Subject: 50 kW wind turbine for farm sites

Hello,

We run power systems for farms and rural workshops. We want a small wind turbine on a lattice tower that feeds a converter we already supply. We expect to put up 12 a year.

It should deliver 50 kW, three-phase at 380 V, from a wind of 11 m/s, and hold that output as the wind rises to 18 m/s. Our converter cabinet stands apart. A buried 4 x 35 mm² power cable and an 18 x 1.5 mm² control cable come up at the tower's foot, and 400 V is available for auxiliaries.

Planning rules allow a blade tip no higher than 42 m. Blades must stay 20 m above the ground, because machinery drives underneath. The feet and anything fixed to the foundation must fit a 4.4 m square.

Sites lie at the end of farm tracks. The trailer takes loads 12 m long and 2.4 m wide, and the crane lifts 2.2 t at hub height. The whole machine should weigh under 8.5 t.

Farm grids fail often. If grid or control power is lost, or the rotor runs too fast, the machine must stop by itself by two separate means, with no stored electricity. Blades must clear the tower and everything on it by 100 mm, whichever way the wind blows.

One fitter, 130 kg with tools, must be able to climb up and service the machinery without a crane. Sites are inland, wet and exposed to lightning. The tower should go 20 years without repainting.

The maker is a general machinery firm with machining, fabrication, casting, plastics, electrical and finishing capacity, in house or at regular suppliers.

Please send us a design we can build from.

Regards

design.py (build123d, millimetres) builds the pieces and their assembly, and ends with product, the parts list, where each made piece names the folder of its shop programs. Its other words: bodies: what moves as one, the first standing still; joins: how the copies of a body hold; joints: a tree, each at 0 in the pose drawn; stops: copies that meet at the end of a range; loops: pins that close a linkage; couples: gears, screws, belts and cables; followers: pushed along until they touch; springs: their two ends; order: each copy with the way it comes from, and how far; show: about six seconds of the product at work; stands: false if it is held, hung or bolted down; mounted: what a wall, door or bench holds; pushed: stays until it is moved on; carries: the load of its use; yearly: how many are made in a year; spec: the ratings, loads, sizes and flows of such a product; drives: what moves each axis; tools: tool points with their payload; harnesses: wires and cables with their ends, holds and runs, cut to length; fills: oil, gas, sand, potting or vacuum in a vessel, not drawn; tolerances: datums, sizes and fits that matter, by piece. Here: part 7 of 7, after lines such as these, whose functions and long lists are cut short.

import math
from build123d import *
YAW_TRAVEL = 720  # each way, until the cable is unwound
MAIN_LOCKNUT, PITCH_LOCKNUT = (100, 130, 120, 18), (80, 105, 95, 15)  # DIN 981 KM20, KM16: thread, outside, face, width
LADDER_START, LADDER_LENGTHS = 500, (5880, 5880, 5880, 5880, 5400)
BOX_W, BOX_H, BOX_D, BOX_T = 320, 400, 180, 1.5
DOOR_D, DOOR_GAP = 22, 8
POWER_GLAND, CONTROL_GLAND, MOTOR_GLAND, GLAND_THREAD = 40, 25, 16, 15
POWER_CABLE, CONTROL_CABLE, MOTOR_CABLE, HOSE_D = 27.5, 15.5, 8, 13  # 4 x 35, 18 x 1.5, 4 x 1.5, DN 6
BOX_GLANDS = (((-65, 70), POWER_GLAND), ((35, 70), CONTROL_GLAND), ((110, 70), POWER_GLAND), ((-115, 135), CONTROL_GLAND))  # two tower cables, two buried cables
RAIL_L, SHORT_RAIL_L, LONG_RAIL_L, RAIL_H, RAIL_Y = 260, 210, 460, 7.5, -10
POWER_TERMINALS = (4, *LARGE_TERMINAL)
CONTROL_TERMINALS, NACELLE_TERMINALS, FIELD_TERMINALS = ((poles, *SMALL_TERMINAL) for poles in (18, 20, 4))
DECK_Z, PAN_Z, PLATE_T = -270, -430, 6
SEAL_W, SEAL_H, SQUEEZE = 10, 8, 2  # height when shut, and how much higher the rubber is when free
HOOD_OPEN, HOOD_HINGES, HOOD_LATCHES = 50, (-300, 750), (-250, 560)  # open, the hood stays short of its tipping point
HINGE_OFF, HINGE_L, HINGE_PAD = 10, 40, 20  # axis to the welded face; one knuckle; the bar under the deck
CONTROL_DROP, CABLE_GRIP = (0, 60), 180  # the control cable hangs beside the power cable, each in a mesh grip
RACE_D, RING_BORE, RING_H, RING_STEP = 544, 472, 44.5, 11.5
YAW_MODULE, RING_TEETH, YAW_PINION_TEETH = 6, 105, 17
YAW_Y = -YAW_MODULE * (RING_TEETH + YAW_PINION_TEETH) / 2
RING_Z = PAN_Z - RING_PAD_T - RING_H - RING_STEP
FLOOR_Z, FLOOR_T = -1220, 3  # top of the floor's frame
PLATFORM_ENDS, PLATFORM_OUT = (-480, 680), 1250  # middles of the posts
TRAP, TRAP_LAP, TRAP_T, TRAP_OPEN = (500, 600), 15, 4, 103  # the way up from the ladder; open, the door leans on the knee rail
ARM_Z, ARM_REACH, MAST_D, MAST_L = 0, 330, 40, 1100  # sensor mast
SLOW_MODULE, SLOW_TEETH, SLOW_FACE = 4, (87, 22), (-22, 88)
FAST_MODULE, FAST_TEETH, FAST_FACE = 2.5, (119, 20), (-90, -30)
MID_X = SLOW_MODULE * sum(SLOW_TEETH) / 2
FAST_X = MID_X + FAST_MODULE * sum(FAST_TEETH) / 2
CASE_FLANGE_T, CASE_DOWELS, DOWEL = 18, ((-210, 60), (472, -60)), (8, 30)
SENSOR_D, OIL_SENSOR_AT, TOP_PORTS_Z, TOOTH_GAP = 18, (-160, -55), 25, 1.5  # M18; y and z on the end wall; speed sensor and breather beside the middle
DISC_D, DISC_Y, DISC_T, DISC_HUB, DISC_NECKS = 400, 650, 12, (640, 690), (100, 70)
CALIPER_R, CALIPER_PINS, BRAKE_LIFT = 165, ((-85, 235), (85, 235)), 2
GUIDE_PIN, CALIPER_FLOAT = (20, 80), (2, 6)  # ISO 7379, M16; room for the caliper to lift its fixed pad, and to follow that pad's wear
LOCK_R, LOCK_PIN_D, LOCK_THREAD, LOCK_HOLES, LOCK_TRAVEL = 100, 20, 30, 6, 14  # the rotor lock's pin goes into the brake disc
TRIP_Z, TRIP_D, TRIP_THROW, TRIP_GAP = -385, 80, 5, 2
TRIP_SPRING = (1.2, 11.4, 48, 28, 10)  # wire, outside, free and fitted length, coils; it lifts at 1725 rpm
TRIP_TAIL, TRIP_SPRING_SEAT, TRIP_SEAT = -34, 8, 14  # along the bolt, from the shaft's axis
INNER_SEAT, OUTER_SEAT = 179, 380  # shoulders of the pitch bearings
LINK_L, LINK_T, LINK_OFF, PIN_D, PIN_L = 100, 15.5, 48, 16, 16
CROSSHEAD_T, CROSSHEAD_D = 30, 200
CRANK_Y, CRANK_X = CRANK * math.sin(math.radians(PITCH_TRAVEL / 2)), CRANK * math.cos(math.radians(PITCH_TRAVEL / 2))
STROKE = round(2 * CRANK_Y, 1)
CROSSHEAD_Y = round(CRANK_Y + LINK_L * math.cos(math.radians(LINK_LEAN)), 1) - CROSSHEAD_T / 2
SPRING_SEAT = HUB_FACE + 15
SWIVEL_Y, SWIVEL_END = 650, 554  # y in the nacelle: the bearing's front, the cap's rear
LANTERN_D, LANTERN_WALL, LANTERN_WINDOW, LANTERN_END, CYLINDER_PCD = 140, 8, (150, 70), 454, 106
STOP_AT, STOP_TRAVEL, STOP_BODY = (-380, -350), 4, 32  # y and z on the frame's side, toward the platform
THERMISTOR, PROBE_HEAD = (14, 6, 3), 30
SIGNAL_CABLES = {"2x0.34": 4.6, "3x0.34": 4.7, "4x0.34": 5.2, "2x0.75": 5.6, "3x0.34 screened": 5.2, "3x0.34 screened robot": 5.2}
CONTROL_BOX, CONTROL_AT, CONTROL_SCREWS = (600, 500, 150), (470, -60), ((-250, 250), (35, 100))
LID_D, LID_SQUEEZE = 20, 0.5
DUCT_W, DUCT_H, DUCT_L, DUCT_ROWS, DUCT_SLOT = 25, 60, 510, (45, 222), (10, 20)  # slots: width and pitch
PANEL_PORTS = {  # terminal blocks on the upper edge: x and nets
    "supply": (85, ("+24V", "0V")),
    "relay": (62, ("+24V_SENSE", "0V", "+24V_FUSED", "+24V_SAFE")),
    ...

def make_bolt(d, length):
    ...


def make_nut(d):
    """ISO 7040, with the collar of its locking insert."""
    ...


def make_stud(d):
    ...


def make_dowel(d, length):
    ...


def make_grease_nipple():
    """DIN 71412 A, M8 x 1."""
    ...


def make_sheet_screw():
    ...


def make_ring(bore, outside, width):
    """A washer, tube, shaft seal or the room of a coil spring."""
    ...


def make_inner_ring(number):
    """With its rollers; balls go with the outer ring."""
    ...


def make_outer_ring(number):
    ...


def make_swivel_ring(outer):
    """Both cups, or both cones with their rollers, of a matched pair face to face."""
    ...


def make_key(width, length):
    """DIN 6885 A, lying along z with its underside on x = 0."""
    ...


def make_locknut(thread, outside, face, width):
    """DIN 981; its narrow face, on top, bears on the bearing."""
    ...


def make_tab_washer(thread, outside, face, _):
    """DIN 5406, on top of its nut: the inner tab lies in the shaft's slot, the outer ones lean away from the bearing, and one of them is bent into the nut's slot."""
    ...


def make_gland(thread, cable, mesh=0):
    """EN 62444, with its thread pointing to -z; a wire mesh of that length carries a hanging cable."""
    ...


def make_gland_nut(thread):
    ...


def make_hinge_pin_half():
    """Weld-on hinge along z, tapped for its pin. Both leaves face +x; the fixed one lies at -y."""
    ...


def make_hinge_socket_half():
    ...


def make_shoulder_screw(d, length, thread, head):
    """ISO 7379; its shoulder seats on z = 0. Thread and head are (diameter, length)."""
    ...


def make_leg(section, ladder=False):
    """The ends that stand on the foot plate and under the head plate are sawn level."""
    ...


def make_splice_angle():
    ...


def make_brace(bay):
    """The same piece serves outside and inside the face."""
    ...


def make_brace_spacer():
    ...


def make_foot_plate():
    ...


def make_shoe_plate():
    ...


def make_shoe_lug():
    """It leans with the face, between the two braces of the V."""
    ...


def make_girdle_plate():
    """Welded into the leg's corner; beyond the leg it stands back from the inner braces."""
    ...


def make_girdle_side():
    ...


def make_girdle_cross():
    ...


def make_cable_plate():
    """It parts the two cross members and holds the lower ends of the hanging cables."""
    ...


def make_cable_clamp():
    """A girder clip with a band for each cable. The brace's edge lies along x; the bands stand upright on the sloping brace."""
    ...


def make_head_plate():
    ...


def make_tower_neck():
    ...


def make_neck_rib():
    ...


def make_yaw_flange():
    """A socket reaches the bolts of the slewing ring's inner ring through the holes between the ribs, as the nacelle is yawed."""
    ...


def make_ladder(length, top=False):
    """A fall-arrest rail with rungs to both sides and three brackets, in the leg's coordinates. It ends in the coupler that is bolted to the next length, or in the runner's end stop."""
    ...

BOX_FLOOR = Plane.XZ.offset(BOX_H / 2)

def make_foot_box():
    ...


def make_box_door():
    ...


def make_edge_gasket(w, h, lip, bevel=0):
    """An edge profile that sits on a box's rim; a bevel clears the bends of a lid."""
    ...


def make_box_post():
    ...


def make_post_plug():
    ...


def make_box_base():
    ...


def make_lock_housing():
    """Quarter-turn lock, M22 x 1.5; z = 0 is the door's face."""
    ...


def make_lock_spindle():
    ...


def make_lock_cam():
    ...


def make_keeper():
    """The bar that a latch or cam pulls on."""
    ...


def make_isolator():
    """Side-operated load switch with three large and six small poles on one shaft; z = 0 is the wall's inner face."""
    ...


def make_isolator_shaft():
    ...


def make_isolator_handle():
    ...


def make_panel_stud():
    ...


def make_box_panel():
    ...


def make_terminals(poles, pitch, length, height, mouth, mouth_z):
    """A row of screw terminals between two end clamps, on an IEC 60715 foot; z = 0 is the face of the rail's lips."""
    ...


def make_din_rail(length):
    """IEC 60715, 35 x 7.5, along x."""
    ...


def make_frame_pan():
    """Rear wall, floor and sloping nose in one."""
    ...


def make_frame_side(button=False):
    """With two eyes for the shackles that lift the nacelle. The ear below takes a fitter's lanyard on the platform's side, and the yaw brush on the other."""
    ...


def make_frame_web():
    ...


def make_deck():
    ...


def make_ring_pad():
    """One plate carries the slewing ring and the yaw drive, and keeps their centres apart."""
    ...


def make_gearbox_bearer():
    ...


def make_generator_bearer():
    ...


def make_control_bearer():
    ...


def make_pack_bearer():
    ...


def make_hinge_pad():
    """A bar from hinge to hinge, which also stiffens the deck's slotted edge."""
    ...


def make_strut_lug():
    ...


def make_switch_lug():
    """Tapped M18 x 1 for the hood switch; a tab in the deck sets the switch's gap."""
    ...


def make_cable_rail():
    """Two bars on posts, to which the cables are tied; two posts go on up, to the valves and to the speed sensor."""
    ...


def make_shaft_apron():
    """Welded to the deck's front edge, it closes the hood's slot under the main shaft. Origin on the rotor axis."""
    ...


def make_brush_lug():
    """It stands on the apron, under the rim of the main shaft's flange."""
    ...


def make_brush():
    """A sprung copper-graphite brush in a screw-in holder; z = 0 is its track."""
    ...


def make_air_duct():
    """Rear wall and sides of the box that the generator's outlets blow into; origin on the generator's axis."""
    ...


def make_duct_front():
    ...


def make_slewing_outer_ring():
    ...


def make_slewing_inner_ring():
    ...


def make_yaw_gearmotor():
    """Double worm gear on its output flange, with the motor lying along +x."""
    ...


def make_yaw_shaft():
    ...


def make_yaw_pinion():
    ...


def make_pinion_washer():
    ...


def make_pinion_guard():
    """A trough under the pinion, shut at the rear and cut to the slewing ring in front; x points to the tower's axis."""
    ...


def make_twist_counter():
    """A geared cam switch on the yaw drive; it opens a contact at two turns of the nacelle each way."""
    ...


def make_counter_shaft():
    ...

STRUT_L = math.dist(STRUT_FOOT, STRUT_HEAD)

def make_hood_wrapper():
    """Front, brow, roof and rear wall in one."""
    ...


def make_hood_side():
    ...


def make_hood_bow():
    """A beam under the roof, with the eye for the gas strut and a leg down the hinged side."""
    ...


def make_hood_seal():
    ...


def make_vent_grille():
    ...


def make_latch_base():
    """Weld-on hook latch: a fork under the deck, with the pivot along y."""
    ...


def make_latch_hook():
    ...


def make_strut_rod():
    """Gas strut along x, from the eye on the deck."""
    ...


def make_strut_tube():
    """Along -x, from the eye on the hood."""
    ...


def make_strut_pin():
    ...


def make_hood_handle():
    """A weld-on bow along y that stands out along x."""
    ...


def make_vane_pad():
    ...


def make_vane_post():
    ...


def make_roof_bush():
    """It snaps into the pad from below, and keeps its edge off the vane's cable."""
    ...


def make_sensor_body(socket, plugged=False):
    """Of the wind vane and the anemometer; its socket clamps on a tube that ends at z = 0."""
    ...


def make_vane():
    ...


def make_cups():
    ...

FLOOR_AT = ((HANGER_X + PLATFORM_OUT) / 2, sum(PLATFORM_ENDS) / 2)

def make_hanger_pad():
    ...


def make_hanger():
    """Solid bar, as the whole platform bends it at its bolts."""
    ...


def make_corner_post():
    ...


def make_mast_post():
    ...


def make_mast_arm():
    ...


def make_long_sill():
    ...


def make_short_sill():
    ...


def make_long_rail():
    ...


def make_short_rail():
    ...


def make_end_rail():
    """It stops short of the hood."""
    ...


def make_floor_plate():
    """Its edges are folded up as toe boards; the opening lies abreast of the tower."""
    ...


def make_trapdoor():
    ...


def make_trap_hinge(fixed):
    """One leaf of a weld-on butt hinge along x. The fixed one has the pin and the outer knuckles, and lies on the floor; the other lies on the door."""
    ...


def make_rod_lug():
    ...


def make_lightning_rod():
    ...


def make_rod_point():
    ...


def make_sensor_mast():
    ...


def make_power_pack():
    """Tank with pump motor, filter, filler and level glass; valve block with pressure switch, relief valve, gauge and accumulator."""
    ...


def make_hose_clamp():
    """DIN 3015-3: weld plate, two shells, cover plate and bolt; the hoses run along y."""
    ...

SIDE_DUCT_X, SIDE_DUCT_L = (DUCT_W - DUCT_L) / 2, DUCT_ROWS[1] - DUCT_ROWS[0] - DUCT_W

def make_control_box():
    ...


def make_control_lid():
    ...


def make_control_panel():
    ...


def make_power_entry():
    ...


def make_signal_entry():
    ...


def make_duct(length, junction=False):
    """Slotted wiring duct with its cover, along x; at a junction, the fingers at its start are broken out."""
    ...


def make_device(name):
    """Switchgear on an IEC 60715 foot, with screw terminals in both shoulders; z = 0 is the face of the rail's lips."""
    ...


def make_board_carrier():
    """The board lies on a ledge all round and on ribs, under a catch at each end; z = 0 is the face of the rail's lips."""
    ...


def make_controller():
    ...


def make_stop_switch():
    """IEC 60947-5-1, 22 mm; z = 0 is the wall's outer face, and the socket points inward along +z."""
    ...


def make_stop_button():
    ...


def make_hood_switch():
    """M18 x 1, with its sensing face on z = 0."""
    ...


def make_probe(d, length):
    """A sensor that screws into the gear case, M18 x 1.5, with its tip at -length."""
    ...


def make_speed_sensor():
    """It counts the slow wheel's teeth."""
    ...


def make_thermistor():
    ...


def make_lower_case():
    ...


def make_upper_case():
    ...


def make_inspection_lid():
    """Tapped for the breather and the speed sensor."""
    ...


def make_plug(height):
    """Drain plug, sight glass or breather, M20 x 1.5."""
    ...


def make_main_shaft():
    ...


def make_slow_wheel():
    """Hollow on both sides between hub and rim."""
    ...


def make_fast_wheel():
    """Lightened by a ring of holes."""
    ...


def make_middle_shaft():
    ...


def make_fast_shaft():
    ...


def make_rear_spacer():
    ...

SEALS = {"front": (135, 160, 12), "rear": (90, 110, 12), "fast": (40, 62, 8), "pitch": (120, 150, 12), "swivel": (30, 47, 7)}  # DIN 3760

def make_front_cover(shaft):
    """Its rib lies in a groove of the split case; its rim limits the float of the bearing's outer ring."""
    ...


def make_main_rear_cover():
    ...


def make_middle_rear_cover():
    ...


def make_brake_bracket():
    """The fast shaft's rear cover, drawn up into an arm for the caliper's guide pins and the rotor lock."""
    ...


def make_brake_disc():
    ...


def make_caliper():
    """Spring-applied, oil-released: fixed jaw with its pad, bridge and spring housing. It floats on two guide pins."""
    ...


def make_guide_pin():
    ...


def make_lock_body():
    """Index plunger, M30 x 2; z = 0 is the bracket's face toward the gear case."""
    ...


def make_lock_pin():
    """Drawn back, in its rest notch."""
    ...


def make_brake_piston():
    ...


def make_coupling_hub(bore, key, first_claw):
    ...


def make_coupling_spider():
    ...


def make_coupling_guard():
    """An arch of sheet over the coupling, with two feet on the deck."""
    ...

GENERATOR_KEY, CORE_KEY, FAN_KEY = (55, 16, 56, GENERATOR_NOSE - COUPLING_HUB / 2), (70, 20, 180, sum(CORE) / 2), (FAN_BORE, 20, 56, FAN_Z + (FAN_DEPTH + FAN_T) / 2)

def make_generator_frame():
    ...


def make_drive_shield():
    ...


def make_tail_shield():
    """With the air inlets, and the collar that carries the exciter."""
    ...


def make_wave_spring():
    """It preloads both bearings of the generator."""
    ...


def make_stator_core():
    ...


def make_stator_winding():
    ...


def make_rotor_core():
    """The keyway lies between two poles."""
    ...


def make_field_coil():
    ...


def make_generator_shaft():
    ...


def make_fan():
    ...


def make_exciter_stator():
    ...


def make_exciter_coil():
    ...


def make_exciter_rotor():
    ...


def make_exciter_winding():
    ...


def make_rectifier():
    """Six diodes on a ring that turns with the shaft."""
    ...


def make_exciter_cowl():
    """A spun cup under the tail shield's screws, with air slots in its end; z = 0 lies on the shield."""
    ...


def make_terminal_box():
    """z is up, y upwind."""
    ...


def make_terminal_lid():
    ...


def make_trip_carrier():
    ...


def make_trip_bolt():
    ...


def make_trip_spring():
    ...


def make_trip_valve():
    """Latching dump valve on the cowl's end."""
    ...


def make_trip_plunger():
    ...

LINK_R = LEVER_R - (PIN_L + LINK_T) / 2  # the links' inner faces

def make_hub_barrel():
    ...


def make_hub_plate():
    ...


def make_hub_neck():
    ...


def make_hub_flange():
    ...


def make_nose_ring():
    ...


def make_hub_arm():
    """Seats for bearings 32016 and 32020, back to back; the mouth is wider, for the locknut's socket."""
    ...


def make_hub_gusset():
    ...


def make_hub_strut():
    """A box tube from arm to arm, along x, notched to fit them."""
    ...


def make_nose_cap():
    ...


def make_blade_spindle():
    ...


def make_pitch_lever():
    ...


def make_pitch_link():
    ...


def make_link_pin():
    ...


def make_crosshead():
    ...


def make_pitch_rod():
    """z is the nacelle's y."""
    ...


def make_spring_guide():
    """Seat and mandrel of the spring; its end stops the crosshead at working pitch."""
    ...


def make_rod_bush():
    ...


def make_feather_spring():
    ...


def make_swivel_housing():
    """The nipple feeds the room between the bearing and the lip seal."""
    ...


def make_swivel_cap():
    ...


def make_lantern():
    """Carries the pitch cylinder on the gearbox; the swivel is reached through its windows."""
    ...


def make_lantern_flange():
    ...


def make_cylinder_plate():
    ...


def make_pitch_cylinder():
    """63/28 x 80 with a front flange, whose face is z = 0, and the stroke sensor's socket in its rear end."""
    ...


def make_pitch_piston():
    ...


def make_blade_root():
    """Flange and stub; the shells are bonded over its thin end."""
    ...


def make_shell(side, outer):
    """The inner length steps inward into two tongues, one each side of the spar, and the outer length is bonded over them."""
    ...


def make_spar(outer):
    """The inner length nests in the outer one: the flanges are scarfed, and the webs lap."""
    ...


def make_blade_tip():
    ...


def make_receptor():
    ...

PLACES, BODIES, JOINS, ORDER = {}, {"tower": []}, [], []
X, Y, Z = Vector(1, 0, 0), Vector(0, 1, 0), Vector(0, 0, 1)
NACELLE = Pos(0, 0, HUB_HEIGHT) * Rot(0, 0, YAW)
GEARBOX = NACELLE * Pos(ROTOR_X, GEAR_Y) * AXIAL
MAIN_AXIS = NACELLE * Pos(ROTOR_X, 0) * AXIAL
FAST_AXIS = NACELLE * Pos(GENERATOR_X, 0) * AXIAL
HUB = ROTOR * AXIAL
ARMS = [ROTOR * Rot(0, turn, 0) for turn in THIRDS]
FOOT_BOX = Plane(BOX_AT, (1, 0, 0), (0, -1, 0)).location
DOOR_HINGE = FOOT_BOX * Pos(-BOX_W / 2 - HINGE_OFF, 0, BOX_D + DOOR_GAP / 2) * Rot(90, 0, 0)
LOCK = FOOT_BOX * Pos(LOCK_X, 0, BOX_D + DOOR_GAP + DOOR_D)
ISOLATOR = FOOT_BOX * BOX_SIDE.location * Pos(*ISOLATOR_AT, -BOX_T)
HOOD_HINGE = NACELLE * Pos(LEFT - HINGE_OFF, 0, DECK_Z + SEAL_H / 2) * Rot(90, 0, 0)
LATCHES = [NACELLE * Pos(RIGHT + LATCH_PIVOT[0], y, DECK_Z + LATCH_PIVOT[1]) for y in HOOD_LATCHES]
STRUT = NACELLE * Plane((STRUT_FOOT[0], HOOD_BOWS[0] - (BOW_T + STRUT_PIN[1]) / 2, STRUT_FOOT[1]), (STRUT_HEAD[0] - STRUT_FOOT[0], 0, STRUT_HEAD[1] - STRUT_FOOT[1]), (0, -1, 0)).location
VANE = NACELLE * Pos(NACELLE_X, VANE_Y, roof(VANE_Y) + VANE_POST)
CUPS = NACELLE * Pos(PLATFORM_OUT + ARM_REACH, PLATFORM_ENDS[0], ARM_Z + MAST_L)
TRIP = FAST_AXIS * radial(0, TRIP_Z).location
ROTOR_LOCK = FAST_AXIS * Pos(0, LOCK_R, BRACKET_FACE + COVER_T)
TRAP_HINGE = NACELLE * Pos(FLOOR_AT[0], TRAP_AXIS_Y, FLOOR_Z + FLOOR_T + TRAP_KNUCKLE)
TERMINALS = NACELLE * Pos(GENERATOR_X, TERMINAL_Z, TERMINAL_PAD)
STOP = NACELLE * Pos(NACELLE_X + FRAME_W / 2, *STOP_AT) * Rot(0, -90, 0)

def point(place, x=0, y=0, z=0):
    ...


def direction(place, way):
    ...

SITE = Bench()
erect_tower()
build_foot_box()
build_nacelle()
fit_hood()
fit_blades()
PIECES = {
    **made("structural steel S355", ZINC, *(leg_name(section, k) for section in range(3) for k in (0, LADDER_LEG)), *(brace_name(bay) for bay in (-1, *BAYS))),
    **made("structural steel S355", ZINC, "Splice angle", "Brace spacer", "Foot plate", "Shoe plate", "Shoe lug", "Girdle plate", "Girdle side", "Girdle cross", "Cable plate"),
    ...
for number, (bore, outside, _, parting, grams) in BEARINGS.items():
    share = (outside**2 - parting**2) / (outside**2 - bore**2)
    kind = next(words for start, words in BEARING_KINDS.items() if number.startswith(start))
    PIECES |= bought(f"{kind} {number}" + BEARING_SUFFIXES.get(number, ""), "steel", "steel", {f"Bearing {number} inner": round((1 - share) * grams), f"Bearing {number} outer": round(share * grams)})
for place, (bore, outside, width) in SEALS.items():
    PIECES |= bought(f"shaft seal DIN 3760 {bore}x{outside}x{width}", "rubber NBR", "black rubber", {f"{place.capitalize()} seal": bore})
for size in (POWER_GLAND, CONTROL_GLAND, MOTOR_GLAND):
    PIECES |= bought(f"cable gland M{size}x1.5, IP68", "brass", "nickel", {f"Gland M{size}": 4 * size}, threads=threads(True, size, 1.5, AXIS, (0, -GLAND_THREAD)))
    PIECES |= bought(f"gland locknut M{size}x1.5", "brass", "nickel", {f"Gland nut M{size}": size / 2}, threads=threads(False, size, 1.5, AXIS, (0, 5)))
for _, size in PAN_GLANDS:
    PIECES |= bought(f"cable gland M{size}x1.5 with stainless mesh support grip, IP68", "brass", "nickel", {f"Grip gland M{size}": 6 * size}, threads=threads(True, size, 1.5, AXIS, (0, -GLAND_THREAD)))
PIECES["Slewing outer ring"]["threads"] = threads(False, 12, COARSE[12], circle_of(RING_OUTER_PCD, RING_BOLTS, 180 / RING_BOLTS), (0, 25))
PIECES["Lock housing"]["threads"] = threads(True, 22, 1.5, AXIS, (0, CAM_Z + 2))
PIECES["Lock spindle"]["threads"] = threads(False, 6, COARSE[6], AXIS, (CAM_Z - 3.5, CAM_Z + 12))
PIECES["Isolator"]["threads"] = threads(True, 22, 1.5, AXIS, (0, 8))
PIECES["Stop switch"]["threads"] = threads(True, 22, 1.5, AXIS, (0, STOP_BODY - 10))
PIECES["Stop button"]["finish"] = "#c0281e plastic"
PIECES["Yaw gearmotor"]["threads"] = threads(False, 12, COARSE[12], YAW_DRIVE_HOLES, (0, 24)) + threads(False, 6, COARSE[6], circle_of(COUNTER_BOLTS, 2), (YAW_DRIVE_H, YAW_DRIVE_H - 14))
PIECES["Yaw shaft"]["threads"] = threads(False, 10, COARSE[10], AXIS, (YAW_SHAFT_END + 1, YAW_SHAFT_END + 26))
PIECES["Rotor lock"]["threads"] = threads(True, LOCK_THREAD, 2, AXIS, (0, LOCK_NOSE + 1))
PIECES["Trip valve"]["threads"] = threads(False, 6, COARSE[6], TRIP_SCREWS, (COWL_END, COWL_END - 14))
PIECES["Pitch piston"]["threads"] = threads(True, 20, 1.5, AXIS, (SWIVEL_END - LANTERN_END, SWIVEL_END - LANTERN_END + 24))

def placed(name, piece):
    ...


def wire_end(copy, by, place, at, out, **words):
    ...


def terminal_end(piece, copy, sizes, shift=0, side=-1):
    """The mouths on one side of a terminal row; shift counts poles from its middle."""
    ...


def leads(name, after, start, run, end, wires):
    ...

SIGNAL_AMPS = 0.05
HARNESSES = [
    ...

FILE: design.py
    leads("Thermistor leads", "@rail of generator", wire_end("Thermistor-1", "lead", PLACES["Thermistor"][0], (THERMISTOR[0] / 2, 0, THERMISTOR[2] / 2), X),
          [275, *(point(TERMINALS, *at) for at in ((9, 112, -25), (8, 112, 20), (-40, 85, 60), (-90, 78, 50)))], terminal_end("Field terminals", 1, FIELD_TERMINALS, 1, 1),
          [[net, f"start.{k}", f"end.{k}", "0.25 mm2 PTFE white", SIGNAL_AMPS] for k, net in enumerate(PANEL_PORTS["winding"][1], 1)]),
]


if __name__ == "__main__":
    assembly = Compound(children=[
        *placed("Foot plate", make_foot_plate()),  # Foot plate
        *placed("Lower leg", make_leg(0)),  # Lower leg
        *placed("Shoe plate", make_shoe_plate()),  # Shoe plate
        *placed("Shoe lug", make_shoe_lug()),  # Shoe lug
        *placed("Anchor stud M24", make_stud(24)),  # Anchor stud M24
        *placed("Nut M24", make_nut(24)),  # Nut M24
        *placed("Lower leg for ladder", make_leg(0, ladder=True)),  # Lower leg for ladder
        *placed("Ground brace", make_brace(-1)),  # Ground brace
        *placed("Bolt M16x50", make_bolt(16, 50)),  # Bolt M16x50
        *placed("Nut M16", make_nut(16)),  # Nut M16
        *placed("Brace 1", make_brace(0)),  # Brace 1
        *placed("Brace spacer", make_brace_spacer()),  # Brace spacer
        *placed("Brace 2", make_brace(1)),  # Brace 2
        *placed("Brace 3", make_brace(2)),  # Brace 3
        *placed("Brace 4", make_brace(3)),  # Brace 4
        *placed("Brace 5", make_brace(4)),  # Brace 5
        *placed("Brace 6", make_brace(5)),  # Brace 6
        *placed("Brace 7", make_brace(6)),  # Brace 7
        *placed("Middle leg", make_leg(1)),  # Middle leg
        *placed("Girdle plate", make_girdle_plate()),  # Girdle plate
        *placed("Middle leg for ladder", make_leg(1, ladder=True)),  # Middle leg for ladder
        *placed("Splice angle", make_splice_angle()),  # Splice angle
        *placed("Bolt M20x55", make_bolt(20, 55)),  # Bolt M20x55
        *placed("Nut M20", make_nut(20)),  # Nut M20
        *placed("Brace 8", make_brace(7)),  # Brace 8
        *placed("Brace 9", make_brace(8)),  # Brace 9
        *placed("Brace 10", make_brace(9)),  # Brace 10
        *placed("Brace 11", make_brace(10)),  # Brace 11
        *placed("Brace 12", make_brace(11)),  # Brace 12
        *placed("Brace 13", make_brace(12)),  # Brace 13
        *placed("Brace 14", make_brace(13)),  # Brace 14
        *placed("Brace 15", make_brace(14)),  # Brace 15
        *placed("Brace 16", make_brace(15)),  # Brace 16
        *placed("Upper leg", make_leg(2)),  # Upper leg
        *placed("Upper leg for ladder", make_leg(2, ladder=True)),  # Upper leg for ladder
        *placed("Brace 17", make_brace(16)),  # Brace 17
        *placed("Brace 18", make_brace(17)),  # Brace 18
        *placed("Brace 19", make_brace(18)),  # Brace 19
        *placed("Brace 20", make_brace(19)),  # Brace 20
        *placed("Head plate", make_head_plate()),  # Head plate
        *placed("Tower neck", make_tower_neck()),  # Tower neck
        *placed("Neck rib", make_neck_rib()),  # Neck rib
        *placed("Yaw flange", make_yaw_flange()),  # Yaw flange
        *placed("Girdle side", make_girdle_side()),  # Girdle side
        *placed("Bolt M16x40", make_bolt(16, 40)),  # Bolt M16x40
        *placed("Girdle cross", make_girdle_cross()),  # Girdle cross
        *placed("Cable plate", make_cable_plate()),  # Cable plate
        *placed("Gland M40", make_gland(POWER_GLAND, POWER_CABLE)),  # Gland M40
        *placed("Gland nut M40", make_gland_nut(40)),  # Gland nut M40
        *placed("Gland M25", make_gland(CONTROL_GLAND, CONTROL_CABLE)),  # Gland M25
        *placed("Gland nut M25", make_gland_nut(25)),  # Gland nut M25
        *placed("Cable clamp", make_cable_clamp()),  # Cable clamp
        *placed("Ladder", make_ladder(LADDER_LENGTHS[0])),  # Ladder
        *placed("Bolt M16x30", make_bolt(16, 30)),  # Bolt M16x30
        *placed("Top ladder", make_ladder(LADDER_LENGTHS[-1], top=True)),  # Top ladder
        *placed("Box base", make_box_base()),  # Box base
        *placed("Box post", make_box_post()),  # Box post
        *placed("Foot box", make_foot_box()),  # Foot box
        *placed("Keeper", make_keeper()),  # Keeper
        *placed("Hinge pin half", make_hinge_pin_half()),  # Hinge pin half
        *placed("Panel stud", make_panel_stud()),  # Panel stud
        *placed("Box panel", make_box_panel()),  # Box panel
        *placed("Bolt M6x12", make_bolt(6, 12)),  # Bolt M6x12
        *placed("DIN rail", make_din_rail(RAIL_L)),  # DIN rail
        *placed("Power terminals", make_terminals(*POWER_TERMINALS)),  # Power terminals
        *placed("Control terminals", make_terminals(*CONTROL_TERMINALS)),  # Control terminals
        *placed("Sheet screw", make_sheet_screw()),  # Sheet screw
        *placed("Isolator", make_isolator()),  # Isolator
        *placed("Isolator shaft", make_isolator_shaft()),  # Isolator shaft
        *placed("Panel nut", make_gland_nut(22)),  # Panel nut
        *placed("Isolator handle", make_isolator_handle()),  # Isolator handle
        *placed("Bolt M8x35", make_bolt(8, 35)),  # Bolt M8x35
        *placed("Nut M8", make_nut(8)),  # Nut M8
        *placed("Door gasket", make_edge_gasket(BOX_W, BOX_H, DOOR_GAP + SQUEEZE)),  # Door gasket
        *placed("Box door", make_box_door()),  # Box door
        *placed("Hinge socket half", make_hinge_socket_half()),  # Hinge socket half
        *placed("Lock housing", make_lock_housing()),  # Lock housing
        *placed("Lock spindle", make_lock_spindle()),  # Lock spindle
        *placed("Lock cam", make_lock_cam()),  # Lock cam
        *placed("Hinge pin", make_shoulder_screw(8, HINGE_L, (6, 11), (13, 5.5))),  # Hinge pin
        *placed("Post plug", make_post_plug()),  # Post plug
        *placed("Anchor stud M12", make_stud(12)),  # Anchor stud M12
        *placed("Nut M12", make_nut(12)),  # Nut M12
        *placed("Frame pan", make_frame_pan()),  # Frame pan
        *placed("Frame side", make_frame_side()),  # Frame side
        *placed("Frame side for button", make_frame_side(button=True)),  # Frame side for button
        *placed("Frame web", make_frame_web()),  # Frame web
        *placed("Ring pad", make_ring_pad()),  # Ring pad
        *placed("Hanger pad", make_hanger_pad()),  # Hanger pad
        *placed("Deck", make_deck()),  # Deck
        *placed("Gearbox bearer", make_gearbox_bearer()),  # Gearbox bearer
        *placed("Generator bearer", make_generator_bearer()),  # Generator bearer
        *placed("Control bearer", make_control_bearer()),  # Control bearer
        *placed("Pack bearer", make_pack_bearer()),  # Pack bearer
        *placed("Hinge pad", make_hinge_pad()),  # Hinge pad
        *placed("Latch base", make_latch_base()),  # Latch base
        *placed("Latch hook", make_latch_hook()),  # Latch hook
        *placed("Strut lug", make_strut_lug()),  # Strut lug
        *placed("Air duct", make_air_duct()),  # Air duct
        *placed("Duct front", make_duct_front()),  # Duct front
        *placed("Hose clamp", make_hose_clamp()),  # Hose clamp
        *placed("Cable rail", make_cable_rail()),  # Cable rail
        *placed("Switch lug", make_switch_lug()),  # Switch lug
        *placed("Shaft apron", make_shaft_apron()),  # Shaft apron
        *placed("Brush lug", make_brush_lug()),  # Brush lug
        *placed("Stop switch", make_stop_switch()),  # Stop switch
        *placed("Stop button", make_stop_button()),  # Stop button
        *placed("Yaw gearmotor", make_yaw_gearmotor()),  # Yaw gearmotor
        *placed("Yaw shaft", make_yaw_shaft()),  # Yaw shaft
        *placed("Bolt M12x45", make_bolt(12, 45)),  # Bolt M12x45
        *placed("Slewing inner ring", make_slewing_inner_ring()),  # Slewing inner ring
        *placed("Slewing outer ring", make_slewing_outer_ring()),  # Slewing outer ring
        *placed("Bolt M12x60", make_bolt(12, 60)),  # Bolt M12x60
        *placed("Key 14x70", make_key(14, 70)),  # Key 14x70
        *placed("Yaw pinion", make_yaw_pinion()),  # Yaw pinion
        *placed("Pinion washer", make_pinion_washer()),  # Pinion washer
        *placed("Bolt M10x25", make_bolt(10, 25)),  # Bolt M10x25
        *placed("Twist counter", make_twist_counter()),  # Twist counter
        *placed("Counter shaft", make_counter_shaft()),  # Counter shaft
        *placed("Pinion guard", make_pinion_guard()),  # Pinion guard
        *placed("Bolt M6x8", make_bolt(6, 8)),  # Bolt M6x8
        *placed("Grip gland M40", make_gland(POWER_GLAND, POWER_CABLE, CABLE_GRIP)),  # Grip gland M40
        *placed("Grip gland M25", make_gland(CONTROL_GLAND, CONTROL_CABLE, CABLE_GRIP)),  # Grip gland M25
        *placed("Main shaft", make_main_shaft()),  # Main shaft
        *placed("Main front cover", make_front_cover("main")),  # Main front cover
        *placed("Front seal", make_ring(*SEALS["front"])),  # Front seal
        *placed("Bearing 23024 inner", make_inner_ring("23024")),  # Bearing 23024 inner
        *placed("Bearing 23024 outer", make_outer_ring("23024")),  # Bearing 23024 outer
        *placed("Key 28x90", make_key(28, 90)),  # Key 28x90
        *placed("Slow wheel", make_slow_wheel()),  # Slow wheel
        *placed("Rear spacer", make_rear_spacer()),  # Rear spacer
        *placed("Bearing 23120 inner", make_inner_ring("23120")),  # Bearing 23120 inner
        *placed("Bearing 23120 outer", make_outer_ring("23120")),  # Bearing 23120 outer
        *placed("Main tab washer", make_tab_washer(*MAIN_LOCKNUT)),  # Main tab washer
        *placed("Main locknut", make_locknut(*MAIN_LOCKNUT)),  # Main locknut
        *placed("Rod bush", make_rod_bush()),  # Rod bush
        *placed("Middle shaft", make_middle_shaft()),  # Middle shaft
        *placed("Key 18x50", make_key(18, 50)),  # Key 18x50
        *placed("Fast wheel", make_fast_wheel()),  # Fast wheel
        *placed("Bearing 22310 inner", make_inner_ring("22310")),  # Bearing 22310 inner
        *placed("Bearing 22310 outer", make_outer_ring("22310")),  # Bearing 22310 outer
        *placed("Fast shaft", make_fast_shaft()),  # Fast shaft
        *placed("Bearing 22308 inner", make_inner_ring("22308")),  # Bearing 22308 inner
        *placed("Bearing 22308 outer", make_outer_ring("22308")),  # Bearing 22308 outer
        *placed("Bearing 22208 inner", make_inner_ring("22208")),  # Bearing 22208 inner
        *placed("Bearing 22208 outer", make_outer_ring("22208")),  # Bearing 22208 outer
        *placed("Lower case", make_lower_case()),  # Lower case
        *placed("Case dowel", make_dowel(*DOWEL)),  # Case dowel
        *placed("Middle front cover", make_front_cover("middle")),  # Middle front cover
        *placed("Fast front cover", make_front_cover("fast")),  # Fast front cover
        *placed("Upper case", make_upper_case()),  # Upper case
        *placed("Bolt M16x90", make_bolt(16, 90)),  # Bolt M16x90
        *placed("Main rear cover", make_main_rear_cover()),  # Main rear cover
        *placed("Rear seal", make_ring(*SEALS["rear"])),  # Rear seal
        *placed("Middle rear cover", make_middle_rear_cover()),  # Middle rear cover
        *placed("Brake bracket", make_brake_bracket()),  # Brake bracket
        *placed("Rotor lock", make_lock_body()),  # Rotor lock
        *placed("Rotor lock pin", make_lock_pin()),  # Rotor lock pin
        *placed("Fast seal", make_ring(*SEALS["fast"])),  # Fast seal
        *placed("Bolt M10x35", make_bolt(10, 35)),  # Bolt M10x35
        *placed("Inspection lid", make_inspection_lid()),  # Inspection lid
        *placed("Bolt M8x25", make_bolt(8, 25)),  # Bolt M8x25
        *placed("Breather", make_plug(36)),  # Breather
        *placed("Speed sensor", make_speed_sensor()),  # Speed sensor
        *placed("Sight glass", make_plug(12)),  # Sight glass
        *placed("Drain plug", make_plug(9)),  # Drain plug
        *placed("Oil sensor", make_probe(6, 40)),  # Oil sensor
        *placed("Key 10x100", make_key(10, 100)),  # Key 10x100
        *placed("Brake disc", make_brake_disc()),  # Brake disc
        *placed("Gearbox coupling hub", make_coupling_hub(35, 10, 0)),  # Gearbox coupling hub
        *placed("Bolt M20x50", make_bolt(20, 50)),  # Bolt M20x50
        *placed("Stator core", make_stator_core()),  # Stator core
        *placed("Stator winding", make_stator_winding()),  # Stator winding
        *placed("Thermistor", make_thermistor()),  # Thermistor
        *placed("Generator shaft", make_generator_shaft()),  # Generator shaft
        *placed("Key 20x180", make_key(*CORE_KEY[1:3])),  # Key 20x180
        *placed("Key 20x56", make_key(*FAN_KEY[1:3])),  # Key 20x56
        *placed("Rotor core", make_rotor_core()),  # Rotor core
        *placed("Field coil", make_field_coil()),  # Field coil
        *placed("Fan", make_fan()),  # Fan
        *placed("Bearing 6312 inner", make_inner_ring("6312")),  # Bearing 6312 inner
        *placed("Bearing 6312 outer", make_outer_ring("6312")),  # Bearing 6312 outer
        *placed("Bearing 6310 inner", make_inner_ring("6310")),  # Bearing 6310 inner
        *placed("Bearing 6310 outer", make_outer_ring("6310")),  # Bearing 6310 outer
        *placed("Exciter stator", make_exciter_stator()),  # Exciter stator
        *placed("Exciter coil", make_exciter_coil()),  # Exciter coil
        *placed("Exciter rotor", make_exciter_rotor()),  # Exciter rotor
        *placed("Exciter winding", make_exciter_winding()),  # Exciter winding
        *placed("Exciter cowl", make_exciter_cowl()),  # Exciter cowl
        *placed("Trip valve", make_trip_valve()),  # Trip valve
        *placed("Trip plunger", make_trip_plunger()),  # Trip plunger
        *placed("Trip carrier", make_trip_carrier()),  # Trip carrier
        *placed("Trip bolt", make_trip_bolt()),  # Trip bolt
        *placed("Trip spring", make_trip_spring()),  # Trip spring
        *placed("Generator frame", make_generator_frame()),  # Generator frame
        *placed("Drive shield", make_drive_shield()),  # Drive shield
        *placed("Bolt M10x30", make_bolt(10, 30)),  # Bolt M10x30
        *placed("Wave spring", make_wave_spring()),  # Wave spring
        *placed("Tail shield", make_tail_shield()),  # Tail shield
        *placed("Rectifier", make_rectifier()),  # Rectifier
        *placed("Terminal box", make_terminal_box()),  # Terminal box
        *placed("Bolt M8x12", make_bolt(8, 12)),  # Bolt M8x12
        *placed("Bolt M8x16", make_bolt(8, 16)),  # Bolt M8x16
        *placed("Gland M16", make_gland(MOTOR_GLAND, MOTOR_CABLE)),  # Gland M16
        *placed("Gland nut M16", make_gland_nut(16)),  # Gland nut M16
        *placed("Short DIN rail", make_din_rail(SHORT_RAIL_L)),  # Short DIN rail
        *placed("Field terminals", make_terminals(*FIELD_TERMINALS)),  # Field terminals
        *placed("Key 16x56", make_key(16, 56)),  # Key 16x56
        *placed("Generator coupling hub", make_coupling_hub(55, 16, 45)),  # Generator coupling hub
        *placed("Coupling spider", make_coupling_spider()),  # Coupling spider
        *placed("Coupling guard", make_coupling_guard()),  # Coupling guard
        *placed("Caliper", make_caliper()),  # Caliper
        *placed("Brake piston", make_brake_piston()),  # Brake piston
        *placed("Guide pin", make_guide_pin()),  # Guide pin
        *placed("Lightning brush", make_brush()),  # Lightning brush
        *placed("Hub barrel", make_hub_barrel()),  # Hub barrel
        *placed("Hub arm", make_hub_arm()),  # Hub arm
        *placed("Hub plate", make_hub_plate()),  # Hub plate
        *placed("Hub neck", make_hub_neck()),  # Hub neck
        *placed("Hub gusset", make_hub_gusset()),  # Hub gusset
        *placed("Hub flange", make_hub_flange()),  # Hub flange
        *placed("Nose ring", make_nose_ring()),  # Nose ring
        *placed("Hub strut", make_hub_strut()),  # Hub strut
        *placed("Bearing 32020 inner", make_inner_ring("32020")),  # Bearing 32020 inner
        *placed("Bearing 32020 outer", make_outer_ring("32020")),  # Bearing 32020 outer
        *placed("Pitch seal", make_ring(*SEALS["pitch"])),  # Pitch seal
        *placed("Blade spindle", make_blade_spindle()),  # Blade spindle
        *placed("Bearing 32016 inner", make_inner_ring("32016")),  # Bearing 32016 inner
        *placed("Bearing 32016 outer", make_outer_ring("32016")),  # Bearing 32016 outer
        *placed("Pitch tab washer", make_tab_washer(*PITCH_LOCKNUT)),  # Pitch tab washer
        *placed("Pitch locknut", make_locknut(*PITCH_LOCKNUT)),  # Pitch locknut
        *placed("Grease nipple", make_grease_nipple()),  # Grease nipple
        *placed("Key 14x36", make_key(14, 36)),  # Key 14x36
        *placed("Pitch lever", make_pitch_lever()),  # Pitch lever
        *placed("Pitch link", make_pitch_link()),  # Pitch link
        *placed("Link pin", make_link_pin()),  # Link pin
        *placed("Bolt M16x45", make_bolt(16, 45)),  # Bolt M16x45
        *placed("Spring guide", make_spring_guide()),  # Spring guide
        *placed("Pitch rod", make_pitch_rod()),  # Pitch rod
        *placed("Swivel housing", make_swivel_housing()),  # Swivel housing
        *placed("Swivel seal", make_ring(*SEALS["swivel"])),  # Swivel seal
        *placed("Bearing 31305 DF inner", make_swivel_ring(False)),  # Bearing 31305 DF inner
        *placed("Bearing 31305 DF outer", make_swivel_ring(True)),  # Bearing 31305 DF outer
        *placed("Swivel cap", make_swivel_cap()),  # Swivel cap
        *placed("Lantern", make_lantern()),  # Lantern
        *placed("Lantern flange", make_lantern_flange()),  # Lantern flange
        *placed("Cylinder plate", make_cylinder_plate()),  # Cylinder plate
        *placed("Bolt M10x45", make_bolt(10, 45)),  # Bolt M10x45
        *placed("Pitch cylinder", make_pitch_cylinder()),  # Pitch cylinder
        *placed("Pitch piston", make_pitch_piston()),  # Pitch piston
        *placed("Feather spring", make_feather_spring()),  # Feather spring
        *placed("Crosshead", make_crosshead()),  # Crosshead
        *placed("Nose cap", make_nose_cap()),  # Nose cap
        *placed("Power pack", make_power_pack()),  # Power pack
        *placed("Hanger", make_hanger()),  # Hanger
        *placed("Short sill", make_short_sill()),  # Short sill
        *placed("Short rail", make_short_rail()),  # Short rail
        *placed("Mast post", make_mast_post()),  # Mast post
        *placed("End rail", make_end_rail()),  # End rail
        *placed("Long sill", make_long_sill()),  # Long sill
        *placed("Floor plate", make_floor_plate()),  # Floor plate
        *placed("Trapdoor", make_trapdoor()),  # Trapdoor
        *placed("Floor hinge leaf", make_trap_hinge(fixed=True)),  # Floor hinge leaf
        *placed("Trapdoor hinge leaf", make_trap_hinge(fixed=False)),  # Trapdoor hinge leaf
        *placed("Long rail", make_long_rail()),  # Long rail
        *placed("Corner post", make_corner_post()),  # Corner post
        *placed("Mast arm", make_mast_arm()),  # Mast arm
        *placed("Sensor mast", make_sensor_mast()),  # Sensor mast
        *placed("Rod lug", make_rod_lug()),  # Rod lug
        *placed("Lightning rod", make_lightning_rod()),  # Lightning rod
        *placed("Rod point", make_rod_point()),  # Rod point
        *placed("Bolt M12x55", make_bolt(12, 55)),  # Bolt M12x55
        *placed("Anemometer body", make_sensor_body(MAST_D, plugged=True)),  # Anemometer body
        *placed("Cups", make_cups()),  # Cups
        *placed("Hood switch", make_hood_switch()),  # Hood switch
        *placed("Switch nut", make_gland_nut(SENSOR_D)),  # Switch nut
        *placed("Sensor gland", make_gland(MOTOR_GLAND, SIGNAL_CABLES["3x0.34 screened"])),  # Sensor gland
        *placed("Control box", make_control_box()),  # Control box
        *placed("Bolt M6x10", make_bolt(6, 10)),  # Bolt M6x10
        *placed("Power entry", make_power_entry()),  # Power entry
        *placed("Signal entry", make_signal_entry()),  # Signal entry
        *placed("Control panel", make_control_panel()),  # Control panel
        *placed("Long DIN rail", make_din_rail(LONG_RAIL_L)),  # Long DIN rail
        *placed("Main breaker", make_device("Main breaker")),  # Main breaker
        *placed("Yaw breaker", make_device("Yaw breaker")),  # Yaw breaker
        *placed("Yaw contactor", make_device("Yaw contactor")),  # Yaw contactor
        *placed("Pump breaker", make_device("Pump breaker")),  # Pump breaker
        *placed("Pump contactor", make_device("Pump contactor")),  # Pump contactor
        *placed("Power supply", make_device("Power supply")),  # Power supply
        *placed("Safety relay", make_device("Safety relay")),  # Safety relay
        *placed("Nacelle terminals", make_terminals(*NACELLE_TERMINALS)),  # Nacelle terminals
        *placed("Board carrier", make_board_carrier()),  # Board carrier
        *placed("Controller", make_controller()),  # Controller
        *placed("Wiring duct", make_duct(DUCT_L, junction=True)),  # Wiring duct
        *placed("Side duct", make_duct(SIDE_DUCT_L)),  # Side duct
        *placed("Lid gasket", make_edge_gasket(*CONTROL_BOX[:2], BOX_T + LID_SQUEEZE, BOX_T)),  # Lid gasket
        *placed("Terminal lid", make_terminal_lid()),  # Terminal lid
        *placed("Control lid", make_control_lid()),  # Control lid
        *placed("Hood wrapper", make_hood_wrapper()),  # Hood wrapper
        *placed("Hood bow", make_hood_bow()),  # Hood bow
        *placed("Hood side", make_hood_side()),  # Hood side
        *placed("Vane pad", make_vane_pad()),  # Vane pad
        *placed("Vane post", make_vane_post()),  # Vane post
        *placed("Hood handle", make_hood_handle()),  # Hood handle
        *placed("Roof bush", make_roof_bush()),  # Roof bush
        *placed("Vane body", make_sensor_body(20)),  # Vane body
        *placed("Vane", make_vane()),  # Vane
        *placed("Hood seal", make_hood_seal()),  # Hood seal
        *placed("Strut rod", make_strut_rod()),  # Strut rod
        *placed("Strut tube", make_strut_tube()),  # Strut tube
        *placed("Strut pin", make_strut_pin()),  # Strut pin
        *placed("Vent grille", make_vent_grille()),  # Vent grille
        *placed("Inner suction shell", make_shell(-1, outer=False)),  # Inner suction shell
        *placed("Outer suction shell", make_shell(-1, outer=True)),  # Outer suction shell
        *placed("Blade root", make_blade_root()),  # Blade root
        *placed("Inner spar", make_spar(outer=False)),  # Inner spar
        *placed("Outer spar", make_spar(outer=True)),  # Outer spar
        *placed("Blade tip", make_blade_tip()),  # Blade tip
        *placed("Receptor", make_receptor()),  # Receptor
        *placed("Inner pressure shell", make_shell(1, outer=False)),  # Inner pressure shell
        *placed("Outer pressure shell", make_shell(1, outer=True)),  # Outer pressure shell
        *placed("Bolt M16x80", make_bolt(16, 80)),  # Bolt M16x80
    ])


def joint(name, kind, parent, child, place, axis=Z, **words):
    return {"name": name, "type": kind, "on": parent, "moves": child, "at": point(place), "axis": direction(place, axis), **words}


product = {
    "name": "50 kW wind turbine on a lattice tower",
    "yearly": 12,
    "pieces": PIECES,
    "bodies": BODIES,
    # screws in tapped holes are set with thread-locking fluid, and the gear case's joint and covers with liquid sealant
    # a winding's "glue" is its impregnating varnish
    "joins": JOINS,
    "joints": [
        joint("yaw", "hinge", "tower", "nacelle", NACELLE * Pos(0, 0, RING_Z + RING_H / 2), range=[-YAW_TRAVEL, YAW_TRAVEL]),
        joint("yaw pinion", "hinge", "nacelle", "yaw pinion", NACELLE * Pos(0, YAW_Y, PAN_Z)),
        joint("caliper", "slide", "nacelle", "caliper", FAST_AXIS * Pos(*CALIPER_PINS[0], DISC_Y), range=[0, CALIPER_FLOAT[0]], after={"brake": BRAKE_LIFT}, holds_by="load"),
        joint("brake", "slide", "caliper", "brake piston", FAST_AXIS * Pos(0, CALIPER_R, DISC_Y), -Z, range=[0, BRAKE_LIFT]),
        joint("rotor", "hinge", "nacelle", "rotor", GEARBOX, -Z, after={"brake": BRAKE_LIFT, "caliper": BRAKE_LIFT / 2}, holds_by="load"),
        joint("rotor lock", "slide", "nacelle", "rotor lock", ROTOR_LOCK, -Z, range=[0, LOCK_TRAVEL], holds_by=["Rotor lock-1", "Rotor lock pin-1"]),
        joint("middle shaft", "hinge", "nacelle", "middle shaft", GEARBOX * Pos(MID_X, 0), -Z),
        joint("fast shaft", "hinge", "nacelle", "fast shaft", GEARBOX * Pos(FAST_X, 0), -Z),
        joint("pitch", "slide", "nacelle", "piston", MAIN_AXIS * Pos(0, 0, LANTERN_END), -Z, range=[0, STROKE]),
        joint("crosshead", "slide", "rotor", "crosshead", HUB, -Z, range=[0, STROKE]),
        *[joint(f"blade {k + 1}", "hinge", "rotor", f"blade {k + 1}", arm * Pos(0, 0, OUTER_SEAT)) for k, arm in enumerate(ARMS)],
        *[joint(f"link {k + 1}", "hinge", "crosshead", f"link {k + 1}", arm * Pos(-LINK_OFF, CROSSHEAD_Y + CROSSHEAD_T / 2, LINK_R + LINK_T / 2)) for k, arm in enumerate(ARMS)],
        joint("trip", "slide", "fast shaft", "trip bolt", TRIP, range=[0, TRIP_THROW], holds_by="load"),
        joint("trip valve", "slide", "nacelle", "trip plunger", TRIP * Pos(0, 0, TRIP_D), range=[0, TRIP_THROW - TRIP_GAP]),
        *[joint(f"latch {k + 1}", "hinge", "nacelle", f"latch {k + 1}", latch, Y, range=[0, 60], holds_by=[f"Latch base-{k + 1}", f"Latch hook-{k + 1}"]) for k, latch in enumerate(LATCHES)],
        joint("hood", "hinge", "nacelle", "hood", HOOD_HINGE, range=[0, HOOD_OPEN], after={"latch 1": 60, "latch 2": 60}, holds_by=["Strut rod-1", "Strut tube-1"]),
        joint("strut foot", "hinge", "nacelle", "strut rod", STRUT),
        joint("strut", "slide", "strut rod", "strut tube", STRUT * Pos(STRUT_L / 2, 0), X),

        joint("vane", "hinge", "hood", "vane", VANE, holds_by="load"),
        joint("cups", "hinge", "nacelle", "cups", CUPS, holds_by="load"),
        joint("trapdoor", "hinge", "nacelle", "trapdoor", TRAP_HINGE, X, range=[0, TRAP_OPEN], holds_by="load"),
        joint("door", "hinge", "tower", "door", DOOR_HINGE, range=[0, 220], after={"lock": 90}, holds_by="hand"),
        joint("lock", "hinge", "door", "lock cam", LOCK, range=[0, 90], holds_by=["Lock housing-1", "Lock cam-1"]),
        joint("isolator", "hinge", "tower", "isolator handle", ISOLATOR, range=[0, 90], holds_by=["Isolator-1", "Isolator handle-1"]),
        joint("stop", "slide", "nacelle", "stop button", STOP * Pos(0, 0, -10), range=[0, STOP_TRAVEL], holds_by=["Stop switch-1", "Stop button-1"]),
    ],
    "stops": [{"joint": "crosshead", "at": STROKE, "between": ["Crosshead-1", "Spring guide-1"]},
              {"joint": "trip", "at": TRIP_THROW, "between": [BODIES["trip bolt"][-1], "Trip carrier-1"]}],
    "loops": [
        {"between": ["piston", "crosshead"], "at": point(MAIN_AXIS, z=SWIVEL_Y - 12), "axis": direction(MAIN_AXIS, Z)},
        *[{"between": [f"link {k + 1}", f"blade {k + 1}"], "at": point(arm, -CRANK_X, CRANK_Y, LINK_R + LINK_T / 2), "axis": direction(arm, Z)} for k, arm in enumerate(ARMS)],
        {"between": ["strut tube", "hood"], "at": point(STRUT, STRUT_L), "axis": direction(STRUT, Z)},
    ],
    "couples": [
        {"follows": "yaw pinion", "drive": "yaw", "ratio": RING_TEETH / YAW_PINION_TEETH, "between": ["Yaw pinion-1", "Slewing outer ring-1"]},
        {"follows": "middle shaft", "drive": "rotor", "ratio": -SLOW_TEETH[0] / SLOW_TEETH[1], "between": ["Middle shaft-1", "Slow wheel-1"]},
        {"follows": "fast shaft", "drive": "middle shaft", "ratio": -FAST_TEETH[0] / FAST_TEETH[1], "between": ["Fast shaft-1", "Fast wheel-1"]},
    ],
    "followers": [{"joint": "trip valve", "between": ["Trip plunger-1", "Trip bolt-1"], "pushed": True}],
    "springs": [
        {"copy": "Feather spring-1", "from": ["rotor", point(HUB, z=SPRING_SEAT)], "to": ["crosshead", point(HUB, z=CROSSHEAD_Y)]},
        {"copy": "Trip spring-1", "from": ["trip bolt", point(TRIP, z=TRIP_SPRING_SEAT - TRIP_SPRING[3])], "to": ["fast shaft", point(TRIP, z=TRIP_SPRING_SEAT)]},
    ],
    "drives": [
        # 1400 rpm through 1500:1 and 17:105; the worm locks itself, and holds 10.8 kNm at the tower
        {"joint": "yaw", "by": ["Yaw gearmotor-1", "Yaw shaft-1"], "rated": 5600, "peak": 8800, "speed": 0.9, "brake": True},
        # 80 bar and 2.2 l/min on the rod side of the 63/28 cylinder; the feather spring pushes back
        {"joint": "pitch", "by": ["Pitch cylinder-1", "Pitch piston-1"], "rated": 20000, "peak": 20000, "speed": 14, "brake": False},
        # oil lifts the pad against the caliper's disc springs; the caliper floats, so each pad lifts half as far
        {"joint": "brake", "by": ["Caliper-1", "Brake piston-1"], "rated": 8000, "peak": 8000, "speed": 10, "brake": False},
    ],
    "tools": [{"on": "Floor plate-1", "at": point(NACELLE, FLOOR_AT[0], (TRAP[1] / 2 + PLATFORM_ENDS[1]) / 2, FLOOR_Z + FLOOR_T), "payload_kg": 150}],
    # Supplies and loads
    # - generator, 380 V 76 A: 4 x 35 tower cable to the foot box's terminals and isolator, and a buried cable to the converter, which stands apart
    # - auxiliaries, 400 V 2.8 A, and exciter field, 4 A: from the converter's fuses and surge arresters by the same isolator and the 18 x 1.5 tower cable to the control box and its main breaker
    # - exciter: two cores of a 4 x 1.5 cable from the control box to its six coils; its rotor feeds the four pole coils, 13 A, through the rectifier
    # - yaw gearmotor, 0.37 kW 1.1 A: motor breaker, reversing contactor, 4 x 1.5 cable
    # - pump, 0.37 kW 1.1 A: motor breaker, contactor, 4 x 1.5 cable
    # - 24 V 3.2 A, earthed at 0 V: from the power supply to the controller, which fuses its sensors at 1 A and its outputs at 3.15 A
    # - stop chain, two channels: hood switch, stop button, down the tower cable to the converter's stop button, and back to the safety relay,
    #   which cuts the 24 V of both contactors and all valves, and the converter's enable; it is reset from the ground
    # - pitch feed, pitch hold and brake valves, 0.75 A each: an output of the controller and a 2 x 0.75 cable each, in the front harness
    # - stroke sensor, 4 to 20 mA; speed sensor; pressure switch; oil sensor, Pt1000: an input and a 0.34 mm2 cable each, in the front harness
    # - vane and anemometer, 4 to 20 mA; twist counter, two contacts: an input and a 0.34 mm2 cable each, in the rear harness
    # - the stator's thermistor: the other two cores of the exciter's cable, to an input
    # - pitch cylinder and brake caliper, 80 bar: a DN 6 hose each from the power pack, whose valves dump the oil when they lose current
    # - earth: a 50 mm2 lead from each leg and from the foot box to the earth ring in the foundation; a 16 mm2 lead from the power cable's earth core to the generator's frame
    # - trip valve: one hose from the power pack's pressure gallery, into which check valves also let cylinder and caliper drain, and one back to its tank
    "harnesses": HARNESSES,
    "order": ORDER,
    "show": [
        {"move": {"vane": -35, "cups": 240}, "seconds": 0.5},
        {"move": {"yaw": -35, "vane": 0, "cups": 840}, "seconds": 1.3},
        {"move": {"brake": BRAKE_LIFT, "caliper": BRAKE_LIFT / 2, "pitch": STROKE, "cups": 1320}, "seconds": 1},
        {"move": {"rotor": 720, "cups": 2880}, "seconds": 3.2, "steady": True},
    ],
    "stands": False,
    # the studs are drawn from the foundation's top; they go on into the concrete
    "mounted": [name for name in BODIES["tower"] if name.startswith(("Foot plate", "Shoe plate", "Box base", "Anchor stud"))],
    "fills": [{"in": "Lower case-1", "of": "mineral oil", "litres": 18}],
    "carries": [
        {"on": ["Hub barrel-1"], "newtons": 10000, "way": direction(HUB, -Z)},  # the rotor's thrust at overspeed; 7 kN at rated power
        {"on": ["Floor plate-1"], "newtons": 1500},  # a fitter with tools
    ],
    "tolerances": {"together": [["Lower case", "Upper case"]]},  # the dowel holes are reamed through both bolted halves
    "spec": {
        "grams": 7400000,  # tower 5.5 t and head 1.9 t, with oil
        "volts": 380, "amps": 76, "hz": 50, "watts": 50000, "ka": 10, "bil_kv": 6, "watts_lost": 6000, "cooling": "IC01", "ip": "IP23",  # from "ka" on: estimates
        "mates": [
            *[[f"{rail}-1", "DIN rail"] for rail in ("DIN rail", "Long DIN rail")],
            *[[f"{device}-1", "DIN foot"] for device in ("Power terminals", "Main breaker", "Board carrier")],
            *[["Foot box-1", f"gland hole M{thread}", point(FOOT_BOX * BOX_FLOOR.location, *at), [0, 0, -1]] for at, thread in BOX_GLANDS],
            ["Foot box-1", "22 mm hole", point(ISOLATOR, z=BOX_T), direction(ISOLATOR, Z)],
            ["Frame side for button-1", "22 mm hole", point(STOP), direction(STOP, -Z)],
        ],
    },
}
